**Four-culture bench bioreactor: product brief**

**Who and why**
- Cell-culture process groups compare media, feeds and gas settings before moving to litre scale. One culture at a time is too slow, and four separate rigs fill a bench.
- We want a parallel mini bioreactor: four stirred 50 mL cultures on one bench-top base, run from the lab's own computer.

**What each culture needs, independently**
- Stirring up to 2,000 rpm.
- Any temperature from 20 to 38 °C, in a room at 18 to 26 °C.
- Any mix of air, oxygen, nitrogen and carbon dioxide, up to 80 mL/min.
- Three dosed liquids, each up to 2 mL/min, from at least 25 mL carried on the instrument.

**Use**
- Runs last up to ten days.
- Everything the culture touches is steam-sterilised at 121 °C or replaced for each run.
- Operators change dosing lines without tools.
- A cracked vessel, or 100 mL spilt among the reagents, must not reach the electrics.

**Must fit**
- Probes: 6 mm shaft, M8 x 1 thread, 56 mm below the seat. pH on BNC.
- Dosing lines: luer lock, ISO 80369-7. Exhaust hose: 4 mm bore.
- Gas supply: 6 mm tube. Network: RJ45.
- One 230 V outlet, IEC C14 lead.
- Safety to IEC 61010-1.

**Limits**
- Body with its attached units: 500 mm wide, 550 deep, 600 high.
- At most 26 kg, for two people to lift.

**Volume, cost and making**
- 60 instruments a year.
- Works cost aim: €12,000. Tooling budget: €5,000 in all.
- We are an instrument maker with machining, sheet-metal, welding, 3D printing, electronics and assembly. Outside firms offer castings, mouldings, extrusions, rubber, glass, springs, plating and circuit boards.

The designer's answer:

## What four cultures ask of one base

In a 48 mm glass, 50 mL stands 50,000 / 1,810 = 27.6 mm deep. Probes, gas tube and stirrer must share that depth. Holding 20 °C in a 26 °C room means cooling as well as heating, separately for each vessel. Steam at 121 °C means the vessel should leave its drive behind.

| Choice | Taken | Set aside, and why |
|---|---|---|
| Vessel layout | Two by two, bottles between | Four in a row: the inner two have no side wall through which to blow out their heat |
| Stirring | Magnets through the glass floor | Motor on the lid: needs a shaft seal, and comes off before every sterilisation |
| Temperature | One Peltier module per vessel | Heater: can't go below room. Shared water bath: one temperature for all |
| Gas | 16 on/off valves, 4 flow controllers | A controller per gas and vessel: 16 to buy, against the cost aim |
| Dosing | Peristaltic | Syringes: more wetted parts to sterilise |

The vessels stand 208 mm apart across and 100 mm in depth. Their 76 mm collars leave 132 mm between them, enough for a 106 mm bay with twelve 30 mL bottles. Pumps, sockets and gas outlets sit on an upright face behind, above the deck.

## Stirring through the glass

The vessel is a bought flat-flange glass, 52 mm outside, with a 2 mm floor. Two 12 x 5 mm magnets on the motor's hub pull two of 8 x 4 mm in the impeller. The gap is 1 air + 0.5 well floor + 2 glass + 2.55 liquid + 0.5 lid = 6.55 mm.

| At 2,000 rpm | mN m |
|---|---|
| Turbine, 5 x 1,000 x 33.3² x 0.016⁵ / 2π | 0.9 |
| Thrust face, 4.5 N x 0.2 x 3 mm | 2.7 |
| Allowed, with disc drag | 4 |
| Magnets slip at, estimated | 18; 13 at the widest gap |
| Motor | 25 |

The impeller runs on a fixed axle hung from the lid, so no moving seal is needed. Its magnets are samarium-cobalt, to stand the steam, under a laser-welded 316 lid.

## Heat in, heat out

Each glass stands in an aluminium well, 0.8 mm wider than itself. Below lie a cold plate, a 40 x 40 mm Peltier module, a finned sink and a 60 mm fan. Four disc springs give 4 x 330 = 1,320 N, or 0.83 MPa on the module before the surrounding foam takes its share. The foam also keeps room air off cold metal. A printed shroud leads the air between the fins and out through the side wall.

## A lid with ten openings

The 60 mm lid takes two probes, exhaust, gas tube, sample tube, temperature probe, three dosing ports and a relief valve. That valve opens at 0.3 bar, because a blocked exhaust would otherwise load the glass. Its floor then bears 1.2 x 0.03 x (24/2)² = 5.2 MPa, of 7 allowed. A floor under 1.72 mm would exceed that, so the order must set a minimum.

## Twelve pumps in 330 mm

At 27.5 mm pitch, twelve pumps fill the width between the side plates. Three rollers press a 1 x 2.6 mm hose against a 21 mm track, leaving 1.3 mm for two 0.8 mm walls. One turn moves at most 0.785 mm² x 57.8 mm = 0.045 mL. Less what the rollers displace, that is about 0.038 mL, or 2.3 mL/min at 60 rpm.

Pumping against 0.3 bar takes only 0.2 mN m, so squeezing the hose sets the load. The geared stepper gives 100 mN m, and its gearhead bearings carry the rotor. The hose's drag has to be measured. Covers flip up by hand, and the hose is one length from bottle to vessel.

A pump can turn under an open cover, where bare rollers would pinch a finger against the track. A 15.6 mm steel disc, glued on the tips of the roller pins, therefore covers them, all but their outer (12 + 6.5 - 15.6) / 2 = 1.45 mm, and keeps the rollers on. It leaves a slit of (21 - 15.6) / 2 = 2.7 mm for the 2.6 mm hose, and under 5 mm where the hose comes in. A 12 mm finger passes neither.

## Where liquid goes

A stainless floor on an O-ringed ring makes each well a cup. The collar's rim stands 36.5 mm above it, over the culture's level, so a cracked glass doesn't overflow. The bottle tray holds 102 x 192.5 x 6.5 mm, about 128 mL. Sponge seals close the deck, and the gas shelf roofs the power supply, which stands 6 mm above a drained floor.

## Pieces and how they are made

A mould for the 328 mm wide deck would break the tooling budget, so deck, bottle tray and air shrouds are printed.

| Pieces | Material | Process, and what it asks |
|---|---|---|
| Side plates | 6061 | Milled; threads in unpocketed strips |
| Floor, covers, rear panel, apron, face, hood and its frames, carrier, shelf, ducts | 5052, 1.5 to 3 mm | Laser, brake; hood rolled; corners relieved |
| Deck, bottle tray, air shrouds | PA12 | Powder printing; deck and tray painted |
| Wells, mounts, hubs, floor rings, caps, skirts, filter housings, pump rotors | 6061 | Turned; cross holes in jigs |
| Cold plates, pump bodies, manifold, side brackets | 6061 | Milled |
| Heat sinks | 6063 | Sawn extrusion; module face fly-cut |
| Lid, exhaust, axle, impeller | 316 | Turned; ports and blades milled |
| Gas and sample tubes | 316 | One bend each |
| Well floors, magnet lids, rotor discs | 316 | Laser |
| Impeller bush | PPS-GF40 | Turned, reamed |
| Collars, rollers, quivers; pump covers | Acetal | Turned; milled |
| Roller pins | 303 | Turned |
| Rack; light bars | Acrylic | Laser, bent hot; milled |
| Insulation, gaskets | Foam | Laser; round sleeve sawn |
| Boards | FR4 | Etched, assembled |

Motors, fans, valves, flow controllers, probes, glass, filter elements and the 24 V, 600 W supply are bought.

## Wiring, assembly and service

Each vessel has its own channel board. One harness per well runs under the deck and up the tower to it. The wells' leads hang in loops below their socket, so drips fall off before the contacts. The main board and the channel boards stand behind one cover held by six screws.

Floor, sides and supply go together first. Gas mixer, apron, hood and face follow, then carrier, pumps, rear panel and boards. Each well is built and wired on the bench, dropped in and pushed outward onto its vent gasket. Plinth cover and deck come down over the wells, and the collars are screwed on. Vessels, filters, tray and bottles go in last.

A stirrer drive lifts out from above once the floor ring is pulled and three screws are undone. Replacing its motor also means lifting the plinth cover to free the lead.

## Check against the brief

| Target | Verdict |
|---|---|
| Four 50 mL cultures, run independently | Met: a 100 mL glass, well, flow controller, three pumps and board each; control from the lab's computer to be tested |
| 2,000 rpm | Met by estimate, 4 of 13 mN m; slip to be tested |
| 20 to 38 °C | Heat balance to be worked out; to be tested at 20 °C in a 26 °C room and 38 °C in an 18 °C one |
| Four gases, 80 mL/min | Flow met for air by rating, 100 mL/min; if thermal, the controllers pass only about 0.7 x 100 = 70 of pure CO2 and need a larger range; mixing by on/off valves to be tested |
| Three liquids, 2 mL/min, 25 mL each | Met by calculation, 2.3 mL/min; 30 mL bottles; to be calibrated |
| Ten-day runs | Missed at full gas flow without a refill, 32 g lost against 30 mL carried; bush and hose wear to be tested |
| Steam at 121 °C | To be tested, probes included |
| Dosing lines without tools | To be tested with the discs over the rollers |
| Cracked vessel; 100 mL spill | Capacity met, 128 mL in the tray; seals to be tested |
| Probe, luer, hose, gas, network and mains fittings | Met: M8 x 1 ports, probe tips 3.45 mm over the impeller's disc, BNC; ISO 80369-7; 4 mm barbs; 6 mm push-ins; RJ45; one C14 |
| IEC 61010-1 | To be tested, also with a fingertip at the open pumps |
| 500 x 550 x 600 mm | Met: 440 x 482 x 532 |
| 26 kg | Met by estimate, 22 kg; to be weighed |
| €12,000; €5,000 tooling | Not costed; quotes to be added up before release; served by four flow controllers and printed plastics |
| 60 a year | Not shown; machining and printing hours to be worked out |

These weak spots stay open:
- Only the room's air cools the exhaust. A culture at 37 °C loses an estimated 2 g a day at 50 mL/min, which the feed pump must replace. At 80 mL/min, ten days can take 2 x 80/50 x 10 = 32 g, more than its 30 mL bottle holds. The bottle must then be refilled during the run, through a sterile filter on its vent port; the loss at 80 mL/min has to be weighed. Whether the buyer takes a refill has to be asked; if not, the exhaust needs a cooler.
- The pumps have no encoders, so a lost step goes unseen; if the hose's measured drag costs steps, they need them.
- The only stop is the mains switch at the rear, and a pump turns on under an open cover. The disc over its rollers keeps a finger out, but whether a fingertip pressed into the slit touches a roller has to be tested before release. Drawing the hose in past the disc has to be tried. A front stop and cover switches aren't in the model; the risk assessment must settle which are needed.
- The bush's glass fibres may wear the steel journal; if they do within ten days, it needs a hard sleeve.

design.py (build123d, millimetres) builds the pieces and their assembly, and ends with product, the parts list, where each made piece names the folder of its shop programs. Part 1 of 5:

FILE: design.py
"""Parallel mini bioreactor: four stirred 50 mL vessels, twelve dosing pumps and a four-gas mixer on one bench-top base."""

import math

from build123d import *


SIDES = (-1, 1)  # left, right
PITCH = {2: 0.4, 2.5: 0.45, 3: 0.5, 4: 0.7, 5: 0.8}  # ISO coarse threads
CLEAR = {2: 2.4, 2.5: 2.7, 3: 3.4, 4: 4.5, 5: 5.5}  # their clearance holes
CLINCH_HOLE = {3: 4.2, 4: 5.4, 5: 6.4}  # holes for self-clinching nuts
SINK_RATIO = 2.3  # countersinks for ISO 10642, in thread diameters
FINE = 1  # pitch of all fine threads
G18, G18_PITCH, G18_DRILL = 9.73, 0.907, 8.8  # pipe thread G1/8
EDGE = 0.5  # broken edges and lead-ins
SEAL_LEAD, SEAL_FLARE, SEAL_PLAY = 1.1, 0.8, 0.1  # bores for O-rings, ISO 3601-2: length and flare of the 20 degree lead-in, play of the collar behind the ring

SHEET_AL, BAR_AL, PROFILE_AL = "aluminium 5052-H32", "aluminium 6061-T6", "aluminium 6063-T6"
STEEL_303, STEEL_316, ACETAL = "stainless steel 303", "stainless steel 316", "acetal (POM)"
BEARING_PLASTIC = "PPS-GF40"

# Housing
WIDTH, DEPTH, HEIGHT = 350, 475, 532
SIDE_T = 10
SHEET = 2  # the housing's sheet, bent at an inside radius of one thickness
BEND = 2 * SHEET  # from a flange's outside to the start of its bend
FLANGE = 21
INNER = WIDTH / 2 - SIDE_T
FOOT_H, FOOT_D, FOOT_SOLE, FOOT_HOLE, FOOT_SINK, FOOT_SEAT, FOOT_WASHER = 12, 25, 21, 5.3, 11, 3.4, 12.6
FOOT_X, FOOT_YS = 138, (25, 445)
FLOOR_Z = FOOT_H + SHEET
FLOOR_FRONT, FLOOR_TONGUE, FLOOR_FLANGE_Y = 3, 158, 24
DRAIN_D, DRAIN_XS, DRAIN_Y = 6, (-150, -75, 0, 75, 150), 232
PLINTH_Z, PLINTH_R = 117, 8
PLINTH_BACK, PLINTH_LIP, PLINTH_FLANGE_Y, PLINTH_HOLE, PLINTH_PLAY = 221.5, 20, 30, 80, 0.4
PEG_Y, PEG_Z, PEG_D = 200, 102, 7  # screw heads that carry the plinth cover's rear end
DECK_Z, DECK_FRONT, DECK_HALF, DECK_R, DECK_EDGE = 168, 15, 164, 8, 1.5
DECK_WALL, DECK_BOSS, DECK_HOLE = 3, 11, 70.6
SPONGE_T, SPONGE_FITTED, DECK_SEAL_W, DECK_SEAL_Z = 3, 2, 8, 162  # the deck's seals, of closed-cell silicone sponge
PLINTH_GASKET_W, DECK_FOOT = 4, 6  # inside the wall of each half of the deck
BAY_HALF, BAY_BACK, BAY_LEDGE = 53, 218, 4
EAVE_REACH, EAVE_DROP, EAVE_T = 5, 2.5, 2  # round the bay, over the liner's rim
CHEEK_Y, APRON_ANGLE = 222, 42
APRON_LOW, APRON_TOP, APRON_TAB = 150, 268, 160
FACE_Y, FACE_T, FACE_LOW = 315, 3, 258
TOWER_Y, REAR_Y = FACE_Y + FACE_T, DEPTH - SHEET
APRON_KNEE = DECK_Z + (TOWER_Y - CHEEK_Y) * math.tan(math.radians(APRON_ANGLE))
APRON_L = (TOWER_Y - CHEEK_Y) / math.cos(math.radians(APRON_ANGLE))
SHOULDER_Z, SHOULDER_C, SIDE_BLEND, SIDE_CORNER = 410, 8, 2, 6.5
CROWN_R, CROWN_SLOPE, CORNER_R = 750, 10.5, 28
CROWN_APEX = HEIGHT + CROWN_R * (1 / math.cos(math.radians(CROWN_SLOPE)) - 1)
CROWN_EAVES = CROWN_APEX - INNER * math.tan(math.radians(CROWN_SLOPE))
HOOD_LOW, FRAME_H, FRAME_TAB, FRAME_X, FRAME_STUD_SPAN = 386, 102, 36, 151, 60
FRAME_Z = HOOD_LOW + FRAME_H / 2
TOWER_MID = (TOWER_Y + REAR_Y) / 2
VENT_L, VENT_W, VENT_ZS = 84, 4, (55, 63, 71, 79)
POCKET_DEPTH, POCKET_R = 7, 9
SIDE_POCKETS = [(22, 118, 40, 92), (122, 218, 40, 92), (236, 342, 40, 76), (352, 458, 40, 76),  # y from, to, z from, to
                (236, 318, 122, 166), (330, 458, 104, 194), (330, 402, 206, 290), (330, 402, 300, 380)]
GRILLE_W, GRILLE_PITCH = 4, 7

# Control face and apron
SOCKET_PITCH, SOCKET_Z, SOCKET_HOLE = 33, 342, 12.5  # GX12 sockets
SOCKET_ROWS, OUTER_SOCKETS = (3, 1, 0), ((0, 0), (1, 0), (1, 9), (0, 9))  # a channel has two sockets in each row, and an outer one by row and column
SOCKET_POLES = {"oxygen": 5, "Pt100": 4, "foam": 2, "spare": 3}  # with a BNC socket for pH, no lead fits another's place
OUTLET_ROW, OUTLET_COLUMNS = 2, (1, 3, 5, 7)
SOCKET_TAIL, OUTLET_TAIL = 10, 18  # behind the face
LIGHT_L, LIGHT_W, LIGHT_PITCH, LIGHT_Z = 42, 7, 71, 486
LIGHT_PROUD, LIGHT_RIM, LIGHT_GAP, LIGHT_PLAY = 0.5, 2, 5, 0.6
CLIP_XS, CLIP_RUNS, CLIP_D, CLIP_H = (97, 115, 133), (52, 73), 11, 6
CLIP_STUD, CLIP_SEAL, CLIP_SEAL_FITTED = 10, (4, 10, 1), 0.8  # a rubber washer shuts each clip's hole

STATION_X, STATION_YS = 104, (70, 170)
DUCT_T, DUCT_IN, DUCT_OUT, DUCT_END_Z, DUCT_LEAD_Z = 1.5, -48, 56, 84, 40
DUCT_NUTS = [(-38, 0), (46, -25), (46, 25)]
SHROUD_T, SHROUD_PLAY, SHROUD_GRIP, SHROUD_SINK = 2, 0.3, 6, 8.5  # wall, play round the sink; under the fan's screws, and round their heads
MOUTH_H, MOUTH_R, MOUTH_RIM, MOUTH_Z = 30, 3, 5, sum(VENT_ZS) / len(VENT_ZS)  # the shroud's mouth takes in one group of vents
MOUTH_X = INNER + POCKET_DEPTH - SPONGE_FITTED - STATION_X
PLATE_Z, PLATE_T, PLATE_W, PLATE_IN, PLATE_R = 90, 6, 66, -62, 4
PELTIER, PELTIER_T, FOIL_T, CLAMP_PITCH = 40, 4, 0.2, 52  # the module lies between two graphite foils, on seats that are flat within 0.025
SINK_Z, SINK_BASE, SINK_FIN_H, SINK_FIN, SINK_PITCH, SINK_FINS = PLATE_Z - PELTIER_T - 2 * FOIL_T, 8, 28, 2, 7.5, 11
SINK_W, SINK_TIPS = (SINK_FINS - 1) * SINK_PITCH + SINK_FIN, SINK_Z - SINK_BASE - SINK_FIN_H
SINK_IN, SINK_OUT, SINK_SCREW_XS, SINK_SENSOR = -44, 52, (-12, 38), (44, 3.75)
SPRING_D, SPRING_BORE, SPRING_T, SPRING_FREE, SPRING_FITTED = 8, 3.2, 0.5, 0.7, 0.55  # DIN 2093, stainless, centred by their M3 screws: four press module and foam with 1,320 N
CUTOUT_AT, PLATE_SENSOR = (-40, -6), (-48, 14)
WELL_Z, WELL_D, WELL_H, WELL_THREAD, WELL_SCREW_R = PLATE_Z + PLATE_T, 64, 70, 10, 26
MOTOR_D, MOTOR_L, MOTOR_PILOT, MOTOR_PCD, MOTOR_SHAFT, MOTOR_REACH = 32, 20, 10, 22, 4, 13
WELL_ROOM, HUB_ROOM, WELL_SEAT, WELL_FLOOR_T = 38, 49, 41, 0.5  # the motor's lead passes beside it as it is drawn up
MOUNT_Z, MOUNT_T, MOUNT_PLAY, MOUNT_SCREW_R = 22, 4, 0.1, 21.5  # the mount's screws stand outside the hub
FLOOR_RING_H, FLOOR_RING_BORE, PULL_R, PULL_TAP = 11, 38, 23, 4.5
FLOOR_SEAL, FLOOR_GROOVE, FLOOR_GROOVE_W, FLOOR_GROOVE_Z = (50, 1.5), 50.5, 2.1, 2  # the bore squeezes this O-ring by 23%
WELL_BORE, WELL_GUIDE, WELL_MOUTH = 52.8, 16, 55.4  # above the guide a cone rights a glass that comes in tilted
WELL_FOAM_T, PLATE_FOAM_T, MODULE_FOAM_T, FOAM_RIM = 6, 5, 6, 6  # closed-cell foam keeps the room's air off the cold metal
PELTIER_LEAD_Y, FOAM_LEAD_HOLE, CUTOUT_ROOM, CUTOUT_WAY = 1.5, 4, (-17, 4, -5.5, 5.5), 8  # the leads' ways through the foam are filled with silicone
WIRE_D, CUTOUT_LEG_Y, CUTOUT_LEG_Z = 1.6, 2.5, 2.5
TERMINAL_Z, TERMINAL_L, TERMINAL_W, TERMINAL_H, TERMINAL_ENTRY = 64, 26, 44, 12, 22  # a station's socket; its leads go in from below, so far from the duct
TERMINAL_PEG, TERMINAL_PEG_SPAN, PLUG_L, PLUG_NOSE, PLUG_EXIT, PLUG_GRIP = 4, 3 * SINK_PITCH, 12, 7, 7, 0.1  # its feet end between the sink's fins
LEAD_HOLE, LEAD_Z, LEAD_ANGLE = 11, 15, 150  # passes the motor's plug
HUB_Z, HUB_BOSS, HUB_BOSS_H, HUB_D, HUB_H = WELL_Z + MOUNT_Z + MOUNT_T + 1, 16, 6, 34, 13
DRIVE_R, DRIVE_MAGNET, FOLLOW_R, FOLLOW_MAGNET, GLUE_GAP = 9.5, (12, 5), 10, (8, 4), 0.1  # of each pair, one has north up and one south
SHAFT_FLAT, KEY_HOLE = 0.5, 3.4  # flat on the motor shafts; way in for the set screw's key
COLLAR_D, COLLAR_TOP, COLLAR_SLEEVE, COLLAR_LOW, COLLAR_LEAD, COLLAR_R = 76, 8, 69, -9, 1.5, 3
COLLAR_SEAT = DECK_Z + SPONGE_FITTED - WELL_Z - WELL_H
RELIEF_W, RELIEF, THREAD_RELIEF = 2, 0.4, 1.5  # thread reliefs: width, and on the diameter past an inside and under an outside thread

# Vessel; heights from the underside of the lid's flange
GLASS_D, GLASS_BORE, GLASS_H, GLASS_FLOOR, GLASS_FLANGE, GLASS_FLANGE_T = 52, 48, 61, 2, 59, 3  # diameters within 0.7, depth within 1, the ground flange within 0.2
LID_GAP, CUSHION_T = 0.5, 1  # the cap stops on the skirt, so that only O-ring and cushion touch the glass
LID_Z = WELL_Z + WELL_SEAT + WELL_FLOOR_T + GLASS_H + LID_GAP
VESSEL_TURNS = (110, 110, 15, 15)
SKIRT_D, SKIRT_LOW, SKIRT_STEP, CAP_THREAD = 58, -24, -8, 65
SKIRT_BORE, SKIRT_PLAY, SKIRT_LEDGE = 53, 0.2, -LID_GAP - GLASS_FLANGE_T - CUSHION_T
CAP_D, CAP_LOW, CAP_BORE, FLUTES, FLUTE_D, FLUTE_DEPTH = 71, -9, 50, 24, 6, 0.7
LID_D, LID_T, LID_TOP, LID_BOSS = 60, 5, 8, 49
SPIGOT_D, SPIGOT_L = 46, 6
LID_RING, SEAL_IN, SEAL_OUT, SEAL_DEPTH = (50, 3), 50.2, 57.6, 1.9  # face groove, which squeezes its O-ring by a fifth
PORT_THREAD, PORT_SEAL_D, PORT_SEAL_T, PORT_DEPTH, PORT_BORE = 8, 8.9, 3.3, 8, 3.2
PROBE_R, PROBE_D, PROBE_BODY, PROBE_BODY_H, PROBE_HEAD, PROBE_HEAD_H = 16, 6, 10, 38, 13, 17
PROBE_DIP = 56
PORT_R, PORT_D, GLAND_H, LUER_H = 19, 7, 24, 32
LUER_THREAD = 7.8  # ISO 80369-7, for the lock collar
SPARGE_ANGLE, SAMPLE_ANGLE, PT100_ANGLE, LUER_ANGLES = 135, 90, 45, (225, 270, 315)  # the luers stand 14.5 apart, for lock collars of 11.5
TUBE_D, TUBE_WALL, TUBE_R, TUBE_TOP = 3, 0.5, 6, 36
SPARGE_DIP, SPARGE_BEND, SPARGE_TOE, SAMPLE_DIP = 55.5, 4.5, 4.5, 64  # the sparger blows inward over the magnets' disc, under the blades' tips
LID_VALVE_R, LID_VALVE_ANGLE = 11.5, 120  # the headspace's relief valve stands among the lid's fittings
SAMPLE_RISE, SAMPLE_LEAN, SAMPLE_END = 27, 50, 13
SEPTUM_D, SEPTUM_BORE, SEPTUM_GRIP, SEPTUM_T = 5, 2.7, 6, 2
STACK_D, STACK_H = 12, 59
STACK_BORE, STACK_FLOOR, STACK_FUNNEL = 10, 2.5, 140  # the thin wall leads little of the lid's warmth up; the coned floor drains
STACK_THREAD, STEM_D, STEM_L, STEM_PORT, STEM_PORT_Z = 11, 6.5, 27, 2.5, -17
NOZZLE_D, NOZZLE_H, NOZZLE_BORE, NOZZLE_FLANGE, NOZZLE_SPIGOT = 5, 21, 2.5, 2, 3
EXHAUST_HOSE, BARB_TIP, BARB_L, BARB_NECK = 4, 3.6, 4, 4  # barbs for a hose of 4 bore, on nozzle and filter
AXLE_D, AXLE_SHANK, AXLE_L, AXLE_THREAD, JOURNAL, JOURNAL_PLAY = 6, 19, 38, 5.5, 4, 0.1  # it ends 2.5 over the glass's floor, and its shoulder keeps the impeller off probes and sparger
AXLE_RELIEF_D, AXLE_RELIEF_W, TOMMY_D, TOMMY_Z = 3, 1.2, 2, -5
RING_GROOVE, RING_D, RING_T, RING_PLAY, RING_Z = 3.2, 7, 0.6, 0.05, -37.1  # DIN 6799
BUSH_GROOVE, BUSH_RING_D, BUSH_RING_T = 6, 12, 0.7  # DIN 6799
THRUST_D, THRUST_T, THRUST_ROOM, THRUST_DEPTH, WATERWAY_W, WATERWAY_DEPTH = 8, 1, 9.2, 4, 1, 0.5
MAGNET_LID_D, MAGNET_LID_BORE, MAGNET_LID_T, WELD_GAP = 29, 11, 0.5, 0.1
DISC_D, DISC_T, NECK_D, TURBINE_Z, TURBINE_D, TURBINE_H, TURBINE_DISC, TURBINE_WEB = 31, 5.5, 9, 11, 16, 4, 12, 1
BLADES, BLADE_T, BLADE_ROOT = 6, 1.2, 1
BUSH_D, BUSH_TIGHT, BUSH_RIM, BUSH_FLANGE, BUSH_L = 7, 0.02, 8.8, 1.5, 17  # pressed in, its bore closes by 0.03
TURBINE_TOP = TURBINE_Z + TURBINE_H
AXLE_Z = LID_Z + LID_TOP - STEM_L
IMPELLER_Z = AXLE_Z + RING_Z + RING_T + THRUST_T + RING_PLAY + BUSH_FLANGE - THRUST_DEPTH

# Dosing pumps; x across, y up, z out of the control face
PUMPS, PUMP_PITCH, PUMP_Z = 12, 27.5, 280
PUMP_W, PUMP_TOP, PUMP_LOW, PUMP_L, PUMP_R = 27, 17, -19, 19, 1.5
COVER_T, COVER_LIP, BROW_T, BROW_Y, BROW_C, WINDOW_W, WINDOW_Y = 3, 2, 5, 5, 1, 3, -3
PUMP_SCREW_X, PUMP_SCREW_Y, PUMP_SCREW_SEAT, PUMP_SCREW_SINK = 10, 10.3, 16.4, 4.8  # under the cover
HINGE_INSET, HINGE_R, HINGE_PIN, HINGE_PIN_L, HINGE_EYE, COVER_OPEN = 2.5, 3, 2, 24, 1.95, 90  # the eye grips the pin and keeps the cover up
KNUCKLE_W, KNUCKLE_R, KNUCKLE_PLAY, KNUCKLE_ROOM, KNUCKLE_CORNER = 8, 2, 0.2, 8, 1.5
HINGE_Y, HINGE_Z, KNUCKLE_Y = PUMP_TOP - HINGE_INSET, PUMP_L - HINGE_INSET, PUMP_TOP - 2 * HINGE_INSET
CATCH_AT, CATCH_MAGNET, CATCH_TIGHT = (4.7, -15.7), (4, 3), 0.1  # a pair of magnets holds the cover shut with 4 N
TRACK_D, TRACK_LEAD, PUMP_FLOOR, HOSE_D, HOSE_BORE, HOSE_Z, HOSE_SLOT = 21, 1, 4, 2.6, 1, 13, 2.5
HOSE_R = (TRACK_D - HOSE_D) / 2
LEDGE_Y, LEDGE_H = -12.5, PUMP_L - HOSE_Z - HOSE_D / 2  # the cover's ledge shuts the hose in its slots
GUIDE_D, GUIDE_BORE, GUIDE_H = 19.8, 17.8, 2.3  # between this rim on the cover and the rotor's face, the hose's bore stays under the rollers
STEPPER_D, STEPPER_L, STEPPER_PCD, STEPPER_REACH, STEPPER_HOLE = 22, 52, 16, 10, 23
ROTOR_D, ROTOR_T, ROTOR_Z, ROLLERS, ROLLER_R = 20, 6, 4.5, 3, 6
ROLLER_D, ROLLER_L, ROLLER_BORE, ROLLER_CONE, ROLLER_FLOAT, RUN_PLAY = 6.5, 6.3, 3.5, 1, 0.2, 0.08  # leave 1.3 for the hose's two walls of 0.8
PIN_HOLE, PIN_TIGHT, PIN_STEM, PIN_TIP = 2.5, 0.02, 5.5, 1.5
ROTOR_DISC_D, ROTOR_DISC_T = TRACK_D - 2 * HOSE_D - 0.2, 1  # the hose just passes between disc and track, a finger doesn't

# Bottle bay
LINER_T, LINER_FRONT, LINER_H, BAY_PLAY = 1.5, 22, 43, 0.5
LINER_LIP, LINER_R = 8, 3  # the tray holds 120 mL, four bottles
RACK_T, RACK_FRONT, RACK_BACK, CRADLE_HALF, CRADLE_LOW = 3, 44, 210, 42, 139
BOTTLE_X, BOTTLE_Y, BOTTLE_PITCH, BOTTLE_ROWS = 24.5, 64, 36, 4
BOTTLE_D, BOTTLE_H, BOTTLE_NECK, BOTTLE_THREAD, BOTTLE_CAP, BOTTLE_CAP_Z, BOTTLE_CAP_H = 27, 77, 24, 3, 29, 60, 20

# Exhaust filters and probe quivers on the tower's sides
FILTER_X, FILTER_YS, FILTER_Z, FILTER_D, FILTER_H, FILTER_CAP_H, SEAM_C = 203, (357, 397), 381, 34, 34, 30, 0.8
FILTER_THREAD, FILTER_NECK, FILTER_BORE, FILTER_ROOM, FILTER_CEILING, FILTER_VENT = 30, 9, 6, 28, 24, 3
ELEMENT_D, ELEMENT_BORE, ELEMENT_H, ELEMENT_RIM = 20, 10, 16, 2
GASKET_D, GASKET_BORE, GASKET_T, GASKET_FITTED = 19, 11, 1.5, 1.2  # one at each end of the element
ELEMENT_SEAT = ELEMENT_H + 2 * GASKET_FITTED + FILTER_NECK - FILTER_CEILING
TRAP_D, TRAP_L, SPANNER_HOLE, SPANNER_Z, SPANNER_ANGLE = 20, 86, 4, -40, 250
SPANNER_DEPTH = 1.4  # of the full diameter: the drill's point ends in the trap's wall
TRAP_THREAD, TRAP_NECK, TRAP_SOCKET, TRAP_BORE, TRAP_FLOOR = 17, 10, 12.5, 13, 6
TRAP_RING, TRAP_SEAL_D, TRAP_SEAL_T = (15, 1.5), 17.9, 3.3  # O-ring and its seat
DOWN_TUBE_L = 60
HANGER_D, HANGER_L, HANGER_HEAD, HANGER_SEAT, HANGER_SEAT_D = 5, 6, 9, 0.5, 7  # the shoulder screw by which a filter hangs
HANGER_RISE, HANGER_PLAY = 5.5, 0.2  # over the bracket's middle
BRACKET_Z, BRACKET_H, BRACKET_T, BRACKET_FRONT, BRACKET_R = 397, 26, 13, 338, 7
BRACKET_SCREW_SPAN, BRACKET_SINK_W = 37, 10
BRACKET_SINK = FILTER_X - FILTER_D / 2 + HANGER_SEAT - HANGER_L + HANGER_PLAY - WIDTH / 2
QUIVER_X, QUIVER_Y, QUIVER_D, QUIVER_L, QUIVER_HEAD, QUIVER_HEAD_H, QUIVER_LUG = 206, 452, 16, 120, 20, 20, 24
QUIVER_BORE, QUIVER_FLOOR, QUIVER_PLAY = 12.5, 8, 0.2  # for 12 mm probes

# Gas mixer
SHELF_Z, SHELF_FRONT, SHELF_BACK, SHELF_LIP = 100, 255, 455, 12
MANIFOLD_X, MANIFOLD_Y, MANIFOLD_W, MANIFOLD_H = 70, 385, 94, 32
GAS_PITCH, GALLERY_Z, COLLECTOR_Z, VALVE_SHIFT, VALVE_OUT, VALVE_OUT_D = 22, 21, 8, -3, 7.5, 2.5
GALLERY_L, COLLECTOR_L, PORT_L = 85, 88, 8
GAS_GRID = [(k - 1.5) * GAS_PITCH for k in range(4)]
VALVE_D, VALVE_H, REGULATOR_D, REGULATOR_L, GAS_INLET_HOLE = 20, 28, 19, 38, 14
MFC_X, MFC_L, MFC_W, MFC_H, MFC_PORT, MFC_SCREWS = -55, 70, 20, 58, 10, 50
RELIEF_VALVE_D, RELIEF_VALVE_L = 12, 24
PUSH_IN_H, GAS_TUBE = 16.7, 4

# Electrics
FAN_S, FAN_T, FAN_P, FAN_HOLE, FAN_FL, FAN_BORE, FAN_HUB, FAN_BLADES, FAN_ARMS, FAN_ARM = 60, 25, 50, 4.3, 4, 57, 31, 7, 3, 3
FAN_TOP = FLOOR_Z + DUCT_T + FAN_T  # of the wells' fans
SUPPLY_AT, SUPPLY_L, SUPPLY_W, SUPPLY_H, SUPPLY_STEP, SUPPLY_ENDS, SUPPLY_PITCH = (-20, 324), 225, 124, 41, 17, 9, 9.5
SUPPLY_LIFT, SUPPLY_POST = 8, 7.1  # standoffs keep it clear of a wet floor
SUPPLY_HOLES = [(x, y) for x in (-75, 75) for y in (-25, 25)]
SUPPLY_TERMINALS = [(SUPPLY_L / 2 - SUPPLY_STEP / 2, 3 - SUPPLY_W / 2 + (k + 0.5) * SUPPLY_PITCH, SUPPLY_H - 13) for k in range(SUPPLY_ENDS)]
EARTH_AT, REAR_EARTH_AT, LUG_T, LOCK_T, EARTH_NUT_T = (128, 400), (55, 62), 1.6, 0.5, 3.2
HARNESS_D, LEAD_PITCH, LEAD_CLAMP_AT, LEAD_CLAMP_W, LEAD_CLAMP_L, LEAD_CLAMP_T = 6.5, 8, (19, 211), 16, 14, 1.5
INLET_AT, INLET_CUT, INLET_SCREW_X, INLET_T, INLET_BEHIND = (105, 55), (27.5, 47.5), 20, 3, 24  # IEC 60320 C14
INLET_PINS, INLET_SWITCH_Y = [(-7, -15.5), (7, -15.5), (0, -11.5)], 14
REAR_FAN_AT, NETWORK_AT, NETWORK_D, NETWORK_TAIL = (-20, 56), (-125, 150), 20, 26  # RJ45
REAR_SEAM, REAR_GAP = 170, 0.6  # between rear panel and board cover
REAR_VENT_XS, REAR_VENT_ZS = (-96, 0, 96), (472, 480, 488, 496)
CARRIER_Y, CARRIER_LOW, CARRIER_STEP, CARRIER_TOP, CARRIER_HALF = 403, 182, 376, 478, 141
GROMMET_Z, GROMMET_HOLE, DUCT_GROMMET_HOLE = 291, 30, 10
EDGING_L, EDGING_H, EDGING_T = 272, 5, 1
PCB_T, PCB_R, PCB_HOLE, PCB_INSET, STANDOFF_L = 1.6, 2, 3.2, 4, 10
PCB_Y = CARRIER_Y + STANDOFF_L
MAIN_PCB, MAIN_PCB_Z = (220, 84), 230
CHANNEL_PCB, CHANNEL_PCB_Z, CHANNEL_PITCH = (66, 160), 391, 70
LIGHT_PCB = (270, 22)
LIGHT_XS = [(k - 1.5) * LIGHT_PITCH for k in range(4)]
LIGHT_STUD_XS = (-LIGHT_PITCH, 0, LIGHT_PITCH)
# Plugs on the boards, by the middle of their pins
CHANNEL_PLUGS = {"probes": [(-17, 72), (4, 73), (18, 73), (0, 65), (10, 65), (21, 65), (26, 57)], "pumps": [(x, -46) for x in (21, 0, -21)],
                 "power": (-18, -73), "station": (1, -72), "bus": (19, -73)}
MAIN_PLUGS = {"supply": (-94, 22), "power": [(x, 34) for x in (-10, -24, -38, -52)], "bus": [(x, 35) for x in (52, 38, 24, 10)], "light": (70, 35),
              "valves": [(-12 - 10.5 * k, y) for y in (-36, -28) for k in range(8)], "flow": [(x, -36) for x in (30, 44, 58, 72)], "fan": (12, -36), "network": (99, 0)}
LIGHT_PLUG = (12, 0)
JACK_PEGS = [Pos(MAIN_PLUGS["network"][0] + 2, s * 5.7) for s in SIDES]


def seat(at, out, x=None):
    """A place whose z axis points along out."""
    return Location(Plane(origin=at, x_dir=x, z_dir=out))


def polar(r, angle):
    return r * math.cos(math.radians(angle)), r * math.sin(math.radians(angle))


def on_apron(run, above=0):
    """y and z of a point that lies run up the apron's slope, and above it."""
    (dy, dz), (ny, nz) = polar(run, APRON_ANGLE), polar(above, APRON_ANGLE + 90)
    return CHEEK_Y + dy + ny, DECK_Z + dz + nz


def on_face(x, z, y=FACE_Y):
    return seat((x, y, z), (0, -1, 0), (1, 0, 0))


def on_grid(row, column):
    return on_face((column - 4.5) * SOCKET_PITCH, SOCKET_Z + row * SOCKET_PITCH, TOWER_Y)


def on_rear(x, z, y=DEPTH):
    return seat((x, y, z), (0, 1, 0), (-1, 0, 0))


def from_below(x, y, z):
    return seat((x, y, z), (0, 0, -1), (1, 0, 0))


def from_inside(points, grip=SHEET):
    """Seats of screws that go through a flange into both side plates."""
    return [seat((s * (INNER - grip), y, z), (-s, 0, 0)) for s in SIDES for y, z in points]


def each(places, spots):
    """Every spot at every place."""
    return [place * spot for place in places for spot in spots]


def corners_of(size, inset):
    return [Pos(sx * (size[0] / 2 - inset), sy * (size[1] / 2 - inset)) for sx in SIDES for sy in SIDES]


# Where the housing's pieces stand
FLOOR, PLINTH, DECK = Pos(0, 0, FOOT_H), Pos(0, 0, FLOOR_Z), Pos(0, 0, PLINTH_Z)
SIDE_LEFT, SIDE_RIGHT = (seat((s * INNER, 0, 0), (1, 0, 0), (0, 1, 0)) for s in SIDES)
APRON, HOOD, SHELF = Pos(0, CHEEK_Y, DECK_Z) * Rot(APRON_ANGLE, 0, 0), Pos(0, TOWER_MID, HOOD_LOW), Pos(0, SHELF_FRONT, SHELF_Z)
FACE, REAR, CARRIER = on_face(0, FACE_LOW), on_rear(0, FOOT_H), on_rear(0, CARRIER_LOW, CARRIER_Y)
BOARD_COVER = on_rear(0, REAR_SEAM + REAR_GAP)
FRAMES = [Pos(s * (INNER - SHEET), TOWER_MID, FRAME_Z) * Rot(0, 90 - 90 * s, 0) for s in SIDES]
DECK_SEAL = on_rear(0, DECK_SEAL_Z, CHEEK_Y - SPONGE_FITTED)
BRACKETS = [Pos(s * WIDTH / 2, BRACKET_FRONT, BRACKET_Z) * Rot(0, 90 - 90 * s, 0) for s in SIDES]

# Channels 1 to 4: left front, left rear, right rear, right front. A station's x points at its vent.
CHANNELS = [(-1, STATION_YS[0]), (-1, STATION_YS[1]), (1, STATION_YS[1]), (1, STATION_YS[0])]
STATIONS = [Pos(s * STATION_X, y) * Rot(0, 0, 90 - 90 * s) for s, y in CHANNELS]
VESSELS = [Pos(s * STATION_X, y, LID_Z) * Rot(0, 0, turn) for (s, y), turn in zip(CHANNELS, VESSEL_TURNS)]
LIDS = [vessel * Pos(0, 0, LID_TOP) for vessel in VESSELS]
IMPELLERS = each(STATIONS, [Pos(0, 0, IMPELLER_Z)])
HUBS = each(STATIONS, [Pos(0, 0, HUB_Z)])
WELLS = each(STATIONS, [Pos(0, 0, WELL_Z)])
TERMINAL = seat((DUCT_IN, 0, TERMINAL_Z), (-1, 0, 0), (0, -1, 0))
WELL_FANS = each(STATIONS, [seat((0, 0, FAN_TOP), (0, 0, -1), (0, 1, 0))])
REAR_FAN = seat((REAR_FAN_AT[0], REAR_Y, REAR_FAN_AT[1]), (0, -1, 0), (-1, 0, 0))
PUMP_HEADS = [on_face((k - (PUMPS - 1) / 2) * PUMP_PITCH, PUMP_Z) for k in range(PUMPS)]
ROTORS = each(PUMP_HEADS, [Pos(0, 0, ROTOR_Z)])
COVERS = each(PUMP_HEADS, [Pos(0, 0, PUMP_L)])
# A channel's sockets: pH, oxygen, Pt100, foam and three spare inputs
CHANNEL_SOCKETS = [[on_grid(row, column + k) for row in SOCKET_ROWS for k in (0, 1)] + [on_grid(*outer)] for column, outer in zip(OUTLET_COLUMNS, OUTER_SOCKETS)]
SOCKETS = [socket for sockets in CHANNEL_SOCKETS for socket in sockets]
OUTLETS = [on_grid(OUTLET_ROW, column) for column in OUTLET_COLUMNS]
LIGHTS = [on_face(x, LIGHT_Z, TOWER_Y) for x in LIGHT_XS]
CLIPS = [seat((s * x, *on_apron(run)), (0, *polar(1, APRON_ANGLE + 90)), (1, 0, 0)) for s in SIDES for x in CLIP_XS for run in CLIP_RUNS]
BOTTLES = [Pos(x, BOTTLE_Y + (row + (x != 0) / 2) * BOTTLE_PITCH, CRADLE_LOW + RACK_T) for row in range(BOTTLE_ROWS) for x in (0, -BOTTLE_X, BOTTLE_X)]
RACK = Pos(0, RACK_FRONT, DECK_Z - RACK_T)
FILTERS = [Pos(s * FILTER_X, y, FILTER_Z) * Rot(0, 0, 90 - 90 * s) for s in SIDES for y in FILTER_YS]
FEET = [Pos(s * FOOT_X, y, FOOT_H) for s in SIDES for y in FOOT_YS]
SUPPLY, EARTH, INLET, NETWORK = Pos(*SUPPLY_AT, FOOT_H + SUPPLY_LIFT), Pos(*EARTH_AT, FLOOR_Z), on_rear(*INLET_AT), on_rear(*NETWORK_AT)
EARTHS = [EARTH, on_face(*REAR_EARTH_AT, REAR_Y) * Rot(0, 0, 180)]
LUGS = each(EARTHS, [Pos(0, 0, k * (LOCK_T + LUG_T + EARTH_NUT_T)) * Rot(0, 0, turn) for k, turn in enumerate((90, 270))])  # the incoming wire lies lowest, under a nut of its own
LEAD_CLAMPS = [Pos(s * LEAD_CLAMP_AT[0], LEAD_CLAMP_AT[1], FLOOR_Z) * Rot(0, 0, 90 - 90 * s) for s in SIDES]
MANIFOLD = Pos(MANIFOLD_X, MANIFOLD_Y, SHELF_Z)
VALVE_SPOTS = [Pos(x + VALVE_SHIFT, y, MANIFOLD_H) for y in GAS_GRID for x in GAS_GRID]
GALLERY_SPOTS = [seat((x + VALVE_SHIFT, MANIFOLD_W / 2, GALLERY_Z), (0, 1, 0)) for x in GAS_GRID]
COLLECTOR_SPOTS = [seat((-MANIFOLD_W / 2, y, COLLECTOR_Z), (-1, 0, 0), (0, 0, 1)) for y in GAS_GRID]
MFCS = [Pos(MFC_X, MANIFOLD_Y + y, SHELF_Z) for y in GAS_GRID]
MFC_OUTLET = seat((-MFC_L / 2 - MFC_PORT, 0, COLLECTOR_Z), (-1, 0, 0), (0, 0, 1))
MAIN_BOARD = on_rear(0, MAIN_PCB_Z, PCB_Y)
CHANNEL_BOARDS = [on_rear((k - 1.5) * CHANNEL_PITCH, CHANNEL_PCB_Z, PCB_Y) for k in range(4)]
LIGHT_BOARD = on_face(0, LIGHT_Z, TOWER_Y + LIGHT_GAP + PCB_T)
GROMMETS = [on_rear((k - 1.5) * 3 * PUMP_PITCH, GROMMET_Z, CARRIER_Y + SHEET) for k in range(4)]
EDGING = Pos(0, CARRIER_Y + SHEET / 2, CARRIER_TOP)

# Screws: each seat is the face under the head
SIDE_SCREW_POINTS = {"floor": [(y, FOOT_H + 13) for y in (60, 160, 250, 450)], "pegs": [(PEG_Y, PEG_Z)],
                     "apron": [on_apron(run, -13) for run in (35, 100)], "shelf": [(y, SHELF_Z - 13) for y in (315, 435)],
                     "carrier": [(CARRIER_Y + 13, z) for z in (290, 360, 210)]}
SIDE_SCREWS = {piece: from_inside(points, 0 if piece == "pegs" else SHEET) for piece, points in SIDE_SCREW_POINTS.items()}
SIDE_TAP = 7.1
HOOD_SCREW_POINTS = [(TOWER_MID + s * BRACKET_SCREW_SPAN / 2, BRACKET_Z) for s in SIDES]
HOOD_SCREWS = from_inside(HOOD_SCREW_POINTS, 2 * SHEET)
REAR_SCREW_ZS, REAR_TAP = (30, REAR_SEAM - 15, REAR_SEAM + 15, 370), 8
REAR_SCREWS = [on_rear(s * (INNER + SIDE_T / 2 - EDGE), z) for s in SIDES for z in REAR_SCREW_ZS]
REAR_FRAME_SCREWS = [on_rear(s * FRAME_X, FRAME_Z) for s in SIDES]
REAR_PANEL_SCREWS = [s for s in REAR_SCREWS if s.position.Z < REAR_SEAM]
BOARD_COVER_SCREWS = [s for s in REAR_SCREWS if s.position.Z > REAR_SEAM] + REAR_FRAME_SCREWS
LIP_SCREWS = [from_below(x, 13, FOOT_H) for x in (-90, 0, 90)]
DECK_SCREWS = [from_below(s * x, y, PLINTH_Z - SHEET) for s in SIDES for x, y in ((66, 28), (66, 120), (66, 208), (151, 120))]
SUPPLY_SCREWS = each([SUPPLY], [from_below(x, y, -SUPPLY_LIFT) for x, y in SUPPLY_HOLES])
FAN_CORNERS = corners_of((FAN_P, FAN_P), 0)
FAN_BOLTS = [Pos(s * FAN_P / 2, s * FAN_P / 2) for s in SIDES]
WELL_FAN_SCREWS = each(each(STATIONS, [Pos(0, 0, FAN_TOP)]), FAN_BOLTS)
REAR_FAN_SCREWS = each([on_rear(*REAR_FAN_AT)], FAN_BOLTS)
STATION_SCREWS = each(STATIONS, [from_below(x, y, FOOT_H) for x, y in DUCT_NUTS])
INLET_SCREWS = [INLET * Pos(s * INLET_SCREW_X, 0) for s in SIDES]
APRON_STUDS = [on_face(k * PUMP_PITCH, FACE_LOW + 5) for k in (-5, -2, 2, 5)]
FRAME_STUDS = [on_face(s * FRAME_X, FRAME_Z + up * FRAME_STUD_SPAN / 2) for s in SIDES for up in SIDES]
LIGHT_STUDS = [on_face(x, LIGHT_Z) for x in LIGHT_STUD_XS]
MAIN_PCB_HOLES = corners_of(MAIN_PCB, PCB_INSET) + [Pos(0, s * (MAIN_PCB[1] / 2 - PCB_INSET)) for s in SIDES]
CHANNEL_PCB_HOLES, LIGHT_PCB_HOLES = corners_of(CHANNEL_PCB, PCB_INSET), [Pos(x, 0) for x in LIGHT_STUD_XS]
BOARD_SCREWS = each([MAIN_BOARD], MAIN_PCB_HOLES) + each(CHANNEL_BOARDS, CHANNEL_PCB_HOLES)
MANIFOLD_SCREW_SPOTS = [from_below(s * GAS_PITCH + VALVE_SHIFT, s * GAS_PITCH, -SHEET) for s in SIDES]
MFC_SCREW_SPOTS = [from_below(s * MFC_SCREWS / 2, 0, -SHEET) for s in SIDES]
DUCT_SCREW_SPOTS = [seat((x, s * (SINK_W / 2 + DUCT_T), SINK_Z - SINK_BASE / 2), (0, s, 0)) for s in SIDES for x in SINK_SCREW_XS]
CLAMP_SPOTS = corners_of((CLAMP_PITCH, CLAMP_PITCH), 0)
WELL_SCREW_SPOTS = [from_below(*polar(WELL_SCREW_R, 90 * k), 0) for k in range(4)]
MOTOR_SCREW_SPOTS = [Pos(*polar(MOTOR_PCD / 2, 120 * k)) for k in range(3)]
MOUNT_SCREW_SPOTS = [Pos(*polar(MOUNT_SCREW_R, LEAD_ANGLE + 60 + 120 * k)) for k in range(3)]
PULL_SPOTS = [Pos(s * PULL_R, 0) for s in SIDES]
STEPPER_SCREW_SPOTS = [Pos(s * STEPPER_PCD / 2, 0) for s in SIDES]
PUMP_SCREW_SPOTS = [Pos(s * PUMP_SCREW_X, PUMP_SCREW_Y) for s in SIDES]
TERMINAL_PEGS = [Pos(s * TERMINAL_PEG_SPAN / 2, 0) for s in SIDES]
ROLLER_SPOTS = [Pos(*polar(ROLLER_R, 90 + 360 * k / ROLLERS), ROTOR_T) for k in range(ROLLERS)]
DRIVE_SPOTS, FOLLOW_SPOTS = ([Pos(s * r, 0) for s in SIDES] for r in (DRIVE_R, FOLLOW_R))
PROBE_SPOTS = [Pos(s * PROBE_R, 0) for s in SIDES]
GLAND_SPOTS = [Rot(0, 0, a) * Pos(PORT_R, 0) for a in (SAMPLE_ANGLE, PT100_ANGLE)]
SAMPLE_SPOT, PT100_SPOT = GLAND_SPOTS
SPARGER_SPOT = Rot(0, 0, SPARGE_ANGLE) * Pos(PORT_R, 0) * Rot(0, 0, 180)
LID_VALVE_SPOT = Pos(*polar(LID_VALVE_R, LID_VALVE_ANGLE))
LUER_SPOTS = [Rot(0, 0, a) * Pos(PORT_R, 0) for a in LUER_ANGLES]
SMALL_PORTS = GLAND_SPOTS + LUER_SPOTS + [LID_VALVE_SPOT]
FILTER_SCREW_SPOT = seat((HANGER_SEAT - FILTER_D / 2, 0, BRACKET_Z + HANGER_RISE - FILTER_Z), (-1, 0, 0))

UP, DOWN = (Align.CENTER, Align.CENTER, Align.MIN), (Align.CENTER, Align.CENTER, Align.MAX)


# Features that many pieces share

def outline(corners):
    """A face through corners (x, y) or (x, y, radius)."""
    with BuildSketch() as sketch:
        Polygon(*[c[:2] for c in corners], align=None)
        for x, y, radius in [c for c in corners if len(c) > 2 and c[2]]:
            fillet(sketch.vertices().sort_by_distance((x, y, 0))[0], radius)
    return sketch.sketch


def rectangle(x0, x1, y0, y1, r=0):
    return outline([(x0, y0, r), (x1, y0, r), (x1, y1, r), (x0, y1, r)])


def symmetric(half):
    """Corners of a whole outline from those of its right half."""
    return half + [(-c[0], *c[1:]) for c in half[::-1] if c[0]]


def sheet_section(points, radii, t=SHEET):
    """The section of a bent sheet: points run along one face, with the metal on their left; radii are the inside ones."""
    points = [Vector(p) for p in points]
    ways = [(b - a).normalized() for a, b in zip(points, points[1:])]
    near, far = [], []
    for point, r, come, go in zip(points, [0, *radii, 0], [ways[0], *ways], [*ways, ways[-1]]):
        other = point + Vector(0, 0, t).cross(come + go) / (1 + come.dot(go))
        left = come.cross(go).Z > 0
        near.append((point.X, point.Y, r and r + t * left))
        far.append((other.X, other.Y, r and r + t * (not left)))
    return outline(near + far[::-1])


def add_flange(middle, outward, rise, width, height, t=SHEET):
    """A square flange at a radius of one thickness; middle lies on the line where the two outer faces meet."""
    with BuildSketch(Plane(origin=middle, x_dir=outward, z_dir=Vector(outward).cross(Vector(rise)))) as section:
        add(sheet_section([(-2 * t - EDGE, 0), (0, 0), (0, height)], [t], t))
    extrude(section.sketch, amount=width / 2, both=True)


def half_section(corners):
    """Half the section of a round piece, through corners (diameter, z) or (diameter, z, chamfer)."""
    points, out = [Vector(c[0] / 2, c[1]) for c in corners], []
    for k, (c, point) in enumerate(zip(corners, points)):
        out += [point + (points[j % len(points)] - point).normalized() * c[2] for j in (k - 1, k + 1)] if len(c) > 2 else [point]
    return Plane.XZ * outline([(p.X, p.Y) for p in out])


def cut_groove(d0, d1, z0, z1):
    revolve(half_section([(d0, z0), (d1, z0), (d1, z1), (d0, z1)]), Axis.Z, mode=Mode.SUBTRACT)


def cut_holes(seats, d, depth, home=Location(), start=0):
    """Holes from start under each seat down to depth further on, in a piece that stands at home."""
    with Locations(*[home.inverse() * s * Pos(0, 0, -start) for s in seats]):
        Cylinder(d / 2, depth, align=DOWN, mode=Mode.SUBTRACT)


def pilot_depth(d, depth):
    return round(depth + 1.5 * PITCH[d] + 0.1, 1)


def tap_holes(seats, d, depth, home=Location(), start=0):
    """Blind tapped holes, with the drilled run-out under the thread."""
    cut_holes(seats, d, depth, home, start)
    cut_holes(seats, d - PITCH[d], pilot_depth(d, depth), home, start)


def sink_holes(seats, d, depth):
    """Countersunk holes for ISO 10642."""
    with Locations(*seats):
        CounterSinkHole(CLEAR[d] / 2, SINK_RATIO * d / 2, depth, 90)


def cut_slots(seats, length, width, depth, home=Location()):
    with BuildSketch(*[Plane(home.inverse() * s) for s in seats]) as slots:
        SlotOverall(length, width)
    extrude(slots.sketch, amount=-depth, mode=Mode.SUBTRACT)


def cut_grille(seats, depth, home):
    """Finger-proof slots over a fan's bore."""
    for k in range(-3, 4):
        cut_slots(each(seats, [Pos(0, k * GRILLE_PITCH)]), round(2 * math.sqrt((FAN_BORE / 2) ** 2 - (k * GRILLE_PITCH) ** 2) - 2), GRILLE_W, depth, home)


# Housing

def make_floor():
    """Carries ducts and supply, and joins the side plates"""
    with BuildPart() as floor:
        with BuildSketch():
            add(outline(symmetric([(FLOOR_TONGUE, FLOOR_FRONT, 2), (FLOOR_TONGUE, FLOOR_FLANGE_Y), (INNER - BEND, FLOOR_FLANGE_Y), (INNER - BEND, REAR_Y)])))
        extrude(amount=SHEET)
        for s in SIDES:
            add_flange((s * INNER, (FLOOR_FLANGE_Y + REAR_Y) / 2, 0), (s, 0, 0), (0, 0, 1), REAR_Y - FLOOR_FLANGE_Y, FLANGE)
        cut_holes(SIDE_SCREWS["floor"] + LIP_SCREWS + STATION_SCREWS, CLEAR[4], SHEET, FLOOR)
        cut_holes(SUPPLY_SCREWS, SUPPLY_POST, SHEET, FLOOR)
        cut_holes([Pos(x, DRAIN_Y, SHEET) for x in DRAIN_XS], DRAIN_D, SHEET)  # drains before the supply
        cut_holes(WELL_FAN_SCREWS, 10, SHEET, FLOOR, FAN_T + DUCT_T)  # room for the nuts
        cut_holes(FEET, CLINCH_HOLE[5], SHEET, FLOOR, -SHEET)
        cut_holes([EARTH], 4, SHEET, FLOOR)
        cut_grille(each(STATIONS, [Pos(0, 0, FLOOR_Z)]), SHEET, FLOOR)  # the wells' air intakes
    return floor.part


SIDE_OUTLINE = [(0, FOOT_H), (REAR_Y, FOOT_H), (REAR_Y, SHOULDER_Z), (TOWER_Y, SHOULDER_Z), (TOWER_Y, APRON_KNEE, SIDE_CORNER),
                (CHEEK_Y, DECK_Z, BEND), (CHEEK_Y, PLINTH_Z, SIDE_CORNER), (0, PLINTH_Z, PLINTH_R)]
VENT_SPOTS = [(y, z) for y in STATION_YS for z in VENT_ZS]


def make_right_side():
    with BuildPart() as side:
        with BuildSketch():
            add(outline(SIDE_OUTLINE))
        extrude(amount=SIDE_T)
        front = side.faces().sort_by(Axis.Z)[-1].edges().filter_by(lambda e: FOOT_H < e.center().Y < SHOULDER_Z and e.center().X < REAR_Y)
        fillet(front, SIDE_BLEND)
        with BuildSketch(Plane.YZ.offset(TOWER_Y)):  # the shoulder
            Polygon((SHOULDER_Z, SIDE_T - SHOULDER_C), (SHOULDER_Z, SIDE_T), (SHOULDER_Z - SHOULDER_C, SIDE_T), align=None)
        extrude(amount=REAR_Y - TOWER_Y, mode=Mode.SUBTRACT)
        with BuildSketch():  # lightening pockets
            for pocket in SIDE_POCKETS:
                add(rectangle(*pocket, POCKET_R))
        extrude(amount=POCKET_DEPTH, mode=Mode.SUBTRACT)
        cut_slots([Pos(y, z, SIDE_T) for y, z in VENT_SPOTS], VENT_L, VENT_W, SIDE_T)
        tap_holes([from_below(y, z, 0) for points in SIDE_SCREW_POINTS.values() for y, z in points], 4, SIDE_TAP)
        cut_holes([Pos(y, z, SIDE_T) for y, z in HOOD_SCREW_POINTS], CLEAR[4], SIDE_T)
        tap_holes(REAR_SCREWS[len(REAR_SCREW_ZS):], 4, REAR_TAP, SIDE_RIGHT, SHEET)
    return side.part


def make_left_side():
    with BuildPart() as side:
        add(make_right_side())
        mirror(about=Plane.XY, mode=Mode.REPLACE)
    return side.part

def make_plinth_cover():
    """Lifts off with the deck, once the collars and the three screws under its lip are out."""
    top, half, back = PLINTH_Z - FLOOR_Z, INNER - PLINTH_PLAY, PLINTH_BACK - BEND
    with BuildPart() as cover:
        with BuildSketch(Plane.YZ):
            add(sheet_section([(back, top), (0, top), (0, 0), (PLINTH_LIP, 0)], [PLINTH_R - SHEET, SHEET]))
        extrude(amount=half, both=True)
        for s in SIDES:  # flanges under the deck, with their reliefs
            with BuildSketch(Plane.XY.offset(top)):
                add(rectangle(s * (half - BEND), s * half, PLINTH_FLANGE_Y, back))
                with Locations((s * half, PLINTH_FLANGE_Y - SHEET / 2)):
                    SlotOverall(2 * (BEND + SHEET), SHEET)
            extrude(amount=-SHEET, mode=Mode.SUBTRACT)
            add_flange((s * half, (PLINTH_FLANGE_Y + back - SHEET) / 2, top), (s, 0, 0), (0, 0, -1), back - SHEET - PLINTH_FLANGE_Y, FLANGE)
        add_flange((0, PLINTH_BACK, top), (0, 1, 0), (0, 0, -1), 2 * (half - BEND - SHEET), FLANGE)
        forks = [seat((s * INNER, PEG_Y, PEG_Z + (PEG_D - FLANGE) / 2), (s, 0, 0), (0, 0, 1)) for s in SIDES]
        cut_slots(forks, FLANGE, PEG_D + 2 * PLINTH_PLAY, BEND, PLINTH)  # drop over the pegs
        cut_holes(each(STATIONS, [DECK]), PLINTH_HOLE, SHEET, PLINTH)
        cut_holes(DECK_SCREWS, CLEAR[5], SHEET, PLINTH)
        cut_holes(LIP_SCREWS, CLINCH_HOLE[4], SHEET, PLINTH, SHEET)
    return cover.part


def deck_hollow(side, inset=0):
    """The plan of the room inside one half of the deck, or so much smaller all round."""
    wall = DECK_WALL + inset
    return rectangle(*sorted((side * (BAY_HALF + wall), side * (DECK_HALF - wall))), DECK_FRONT + wall, CHEEK_Y - BAY_PLAY - wall, max(DECK_R - wall, 1))


def eave_section(wall, way):
    """Leaves the bay's wall level with the rack's ledge. Both its faces fall to the tip, which drips 3 inside the liner."""
    top, tip = DECK_Z - PLINTH_Z - RACK_T, wall + way * EAVE_REACH
    return outline([(wall, top), (wall, top - EAVE_T), (tip, top - EAVE_T - EAVE_DROP), (tip, top - EAVE_DROP)][::way])


def make_deck():
    high, back = DECK_Z - PLINTH_Z, CHEEK_Y - BAY_PLAY
    with BuildPart() as deck:
        with BuildSketch():
            add(outline(symmetric([(BAY_HALF, BAY_BACK, 1), (BAY_HALF, DECK_FRONT, DECK_R), (DECK_HALF, DECK_FRONT, DECK_R), (DECK_HALF, back)])))
        extrude(amount=high)
        fillet(deck.faces().sort_by(Axis.Z)[-1].edges().filter_by(lambda e: e.center().Y < back - EDGE), DECK_EDGE)
        for s in SIDES:  # hollow from below
            extrude(deck_hollow(s), amount=high - DECK_WALL, mode=Mode.SUBTRACT)
            with BuildSketch(Plane.XY.offset(SPONGE_FITTED)):  # flange that presses the gasket
                add(deck_hollow(s))
                add(deck_hollow(s, DECK_FOOT), mode=Mode.SUBTRACT)
            extrude(amount=DECK_WALL)
            with BuildSketch(Plane.XY.offset(high - DECK_WALL)):  # rail under the rack's ledge
                add(rectangle(s * (BAY_HALF + 1), s * (BAY_HALF + BAY_LEDGE + DECK_WALL), RACK_FRONT - BAY_LEDGE, RACK_BACK + BAY_LEDGE))
            extrude(amount=-DECK_WALL)
        with BuildSketch():  # rib between the wells
            with Locations(*[(s * (BAY_HALF + DECK_HALF) / 2, sum(STATION_YS) / 2) for s in SIDES]):
                Rectangle(DECK_HALF - BAY_HALF - DECK_WALL, DECK_WALL)
        extrude(amount=high - DECK_WALL)
        with Locations(*[(s.position.X, s.position.Y) for s in DECK_SCREWS]):
            Cylinder(DECK_BOSS / 2 + 2, high - DECK_WALL, align=UP)
        for s in SIDES:
            with BuildSketch():  # the gasket's way under rib and bosses
                add(deck_hollow(s))
                add(deck_hollow(s, PLINTH_GASKET_W + EDGE), mode=Mode.SUBTRACT)
            extrude(amount=SPONGE_FITTED, mode=Mode.SUBTRACT)
        with BuildSketch(Plane.XZ.offset(-BAY_BACK)):  # eaves lead what runs off the deck into the liner
            for s in SIDES:
                add(eave_section(s * BAY_HALF, -s))
        extrude(amount=BAY_BACK - LINER_FRONT - 2 * LINER_R)
        with BuildSketch(Plane.YZ):
            add(eave_section(BAY_BACK, -1))
        extrude(amount=BAY_HALF, both=True)
        with BuildSketch(Plane.XY.offset(high)):  # the rack's ledge
            add(rectangle(-BAY_HALF - BAY_LEDGE, BAY_HALF + BAY_LEDGE, RACK_FRONT - BAY_PLAY, RACK_BACK + BAY_PLAY))
        extrude(amount=-RACK_T, mode=Mode.SUBTRACT)
        cut_holes(each(STATIONS, [Pos(0, 0, high)]), DECK_HOLE, DECK_WALL)
        with Locations(DECK.inverse() * DECK_SEAL):  # groove for the seal against the apron
            Box(2 * INNER, DECK_SEAL_W, SPONGE_FITTED, align=UP, mode=Mode.SUBTRACT)
        cut_holes(DECK_SCREWS, 5, 10, DECK, SHEET)  # for heat-set inserts M4
    return deck.part


def make_deck_seal():
    """Stuck in the deck's back and pressed by the apron's tab: what runs down the apron stays on the deck"""
    with BuildPart() as seal:
        Box(2 * DECK_HALF, DECK_SEAL_W, SPONGE_T, align=UP)
    return seal.part


def make_plinth_gasket():
    """Stuck under one half of the deck, outside its screws: nothing on the plinth's top reaches the wells' holes"""
    with BuildPart() as gasket:
        with BuildSketch():
            add(deck_hollow(1))
            add(deck_hollow(1, PLINTH_GASKET_W), mode=Mode.SUBTRACT)
        extrude(amount=SPONGE_T)
    return gasket.part


def apron_section():
    up, over = polar(APRON_TOP - APRON_KNEE, 90 - APRON_ANGLE)
    return sheet_section([(APRON_L + up, over), (APRON_L, 0), (0, 0), polar(APRON_LOW - DECK_Z, 90 - APRON_ANGLE)], [SHEET, SHEET])


def make_apron():
    """Lies along its slope; both tabs stand upright in the product."""
    with BuildPart() as apron:
        with BuildSketch(Plane.YZ):
            add(apron_section())
        extrude(amount=APRON_TAB, both=True)
        with BuildSketch():
            add(rectangle(BEND - INNER, INNER - BEND, SHEET, APRON_L - SHEET))
        extrude(amount=-SHEET)
        for s in SIDES:
            add_flange((s * INNER, APRON_L / 2, 0), (s, 0, 0), (0, 0, -1), APRON_L - BEND, FLANGE)
        cut_holes(SIDE_SCREWS["apron"], CLEAR[4], SHEET, APRON)
        cut_holes(APRON_STUDS, 4, SHEET, APRON, FACE_T)
        cut_holes(CLIPS, CLEAR[4], SHEET, APRON)
    return apron.part


def make_apron_seal(side):
    """A bead of sealant, struck off flush, that fills the seam and the corners between apron and side plate"""
    with BuildPart() as bead:
        with BuildSketch(Plane.YZ.offset(side * APRON_TAB)):
            add(apron_section())
        extrude(amount=side * (INNER - APRON_TAB))
        with BuildSketch(Plane.XZ.offset(-SHEET)):  # the flange's bend
            add(outline([(0, 0), (side * INNER, 0, BEND), (side * INNER, -FLANGE), (0, -FLANGE)][::-side]))
        extrude(amount=BEND - APRON_L, mode=Mode.SUBTRACT)
    return bead.part


def tower_outline(low):
    """The tower seen from the front, from the height low up, which is y = 0."""
    half = [(WIDTH / 2, low, 1), (WIDTH / 2, SHOULDER_Z - SHOULDER_C, 2), (WIDTH / 2 - SHOULDER_C, SHOULDER_Z), (INNER, SHOULDER_Z), (INNER, CROWN_EAVES, CORNER_R), (0, CROWN_APEX, CROWN_R)]
    return outline([(x, z - low, *r) for x, z, *r in symmetric(half)])


def make_control_face():
    with BuildPart() as face:
        with BuildSketch():
            add(tower_outline(FACE_LOW))
        extrude(amount=-FACE_T)
        cut_holes(SOCKETS + OUTLETS, SOCKET_HOLE, FACE_T, FACE, -FACE_T)
        cut_slots(each(LIGHTS, [Pos(0, 0, FACE_T)]), LIGHT_L + LIGHT_PLAY, LIGHT_W + LIGHT_PLAY, FACE_T, FACE)
        cut_holes(PUMP_HEADS, STEPPER_HOLE, FACE_T, FACE)
        cut_holes(each(PUMP_HEADS, PUMP_SCREW_SPOTS), 2.5, FACE_T, FACE)
        cut_holes(APRON_STUDS + LIGHT_STUDS, 3, FACE_T, FACE)  # flush studs, painted over
        cut_holes(FRAME_STUDS, 4, FACE_T, FACE)
    return face.part


def make_hood():
    eaves, apex = CROWN_EAVES - HOOD_LOW, CROWN_APEX - HOOD_LOW
    with BuildPart() as hood:
        with BuildSketch(Plane.XZ):
            add(sheet_section([(INNER, 0), (INNER, eaves), (0, apex), (-INNER, eaves), (-INNER, 0)], [CORNER_R - SHEET, CROWN_R - SHEET, CORNER_R - SHEET]))
        extrude(amount=REAR_Y - TOWER_MID, both=True)
        cut_holes(HOOD_SCREWS, CLEAR[4], SHEET, HOOD, SHEET)
    return hood.part


def make_hood_frame():
    """Takes the control face on its flange and the board cover on its tab, past which a socket wrench reaches the face's nuts"""
    half, home = REAR_Y - TOWER_MID, FRAMES[1]
    with BuildPart() as frame:
        with BuildSketch():
            add(sheet_section([(-FLANGE, -half), (0, -half), (0, half - BEND)], [SHEET]))
        extrude(amount=FRAME_H / 2, both=True)
        add_flange((0, half, 0), (0, 1, 0), (-1, 0, 0), FRAME_TAB, FLANGE)
        cut_holes(HOOD_SCREWS[2:], CLEAR[4], SHEET, home)
        cut_holes(HOOD_SCREWS[:2], CLEAR[4], SHEET, FRAMES[0])  # upside down, it serves the left side
        cut_holes(FRAME_STUDS[2:], CLEAR[4], SHEET, home, FACE_T)
        cut_holes(REAR_FRAME_SCREWS[1:], CLINCH_HOLE[4], SHEET, home, SHEET)
    return frame.part


def make_rear_panel():
    """Carries mains inlet, network socket and fan"""
    with BuildPart() as panel:
        with BuildSketch():
            add(rectangle(-WIDTH / 2, WIDTH / 2, 0, REAR_SEAM - FOOT_H, 1))
            with Locations(REAR.inverse() * INLET):
                RectangleRounded(*INLET_CUT, 1, mode=Mode.SUBTRACT)
        extrude(amount=-SHEET)
        cut_holes(REAR_PANEL_SCREWS + REAR_FAN_SCREWS, CLEAR[4], SHEET, REAR)
        cut_holes(INLET_SCREWS, CLINCH_HOLE[3], SHEET, REAR)
        cut_holes(EARTHS[1:], 4, SHEET, REAR)
        cut_holes([NETWORK], NETWORK_D + 0.6, SHEET, REAR)
        cut_holes([on_rear(MANIFOLD_X + x + VALVE_SHIFT, SHELF_Z + GALLERY_Z) for x in GAS_GRID], GAS_INLET_HOLE, SHEET, REAR)
        cut_grille([on_rear(*REAR_FAN_AT)], SHEET, REAR)
    return panel.part


def make_board_cover():
    """Nothing hangs on it: six screws lay all plugs of main and channel boards open"""
    with BuildPart() as cover:
        with BuildSketch():
            add(tower_outline(REAR_SEAM + REAR_GAP))
        extrude(amount=-SHEET)
        cut_holes(BOARD_COVER_SCREWS, CLEAR[4], SHEET, BOARD_COVER)
        cut_slots([on_rear(x, z) for x in REAR_VENT_XS for z in REAR_VENT_ZS], VENT_L, VENT_W, SHEET, BOARD_COVER)
    return cover.part
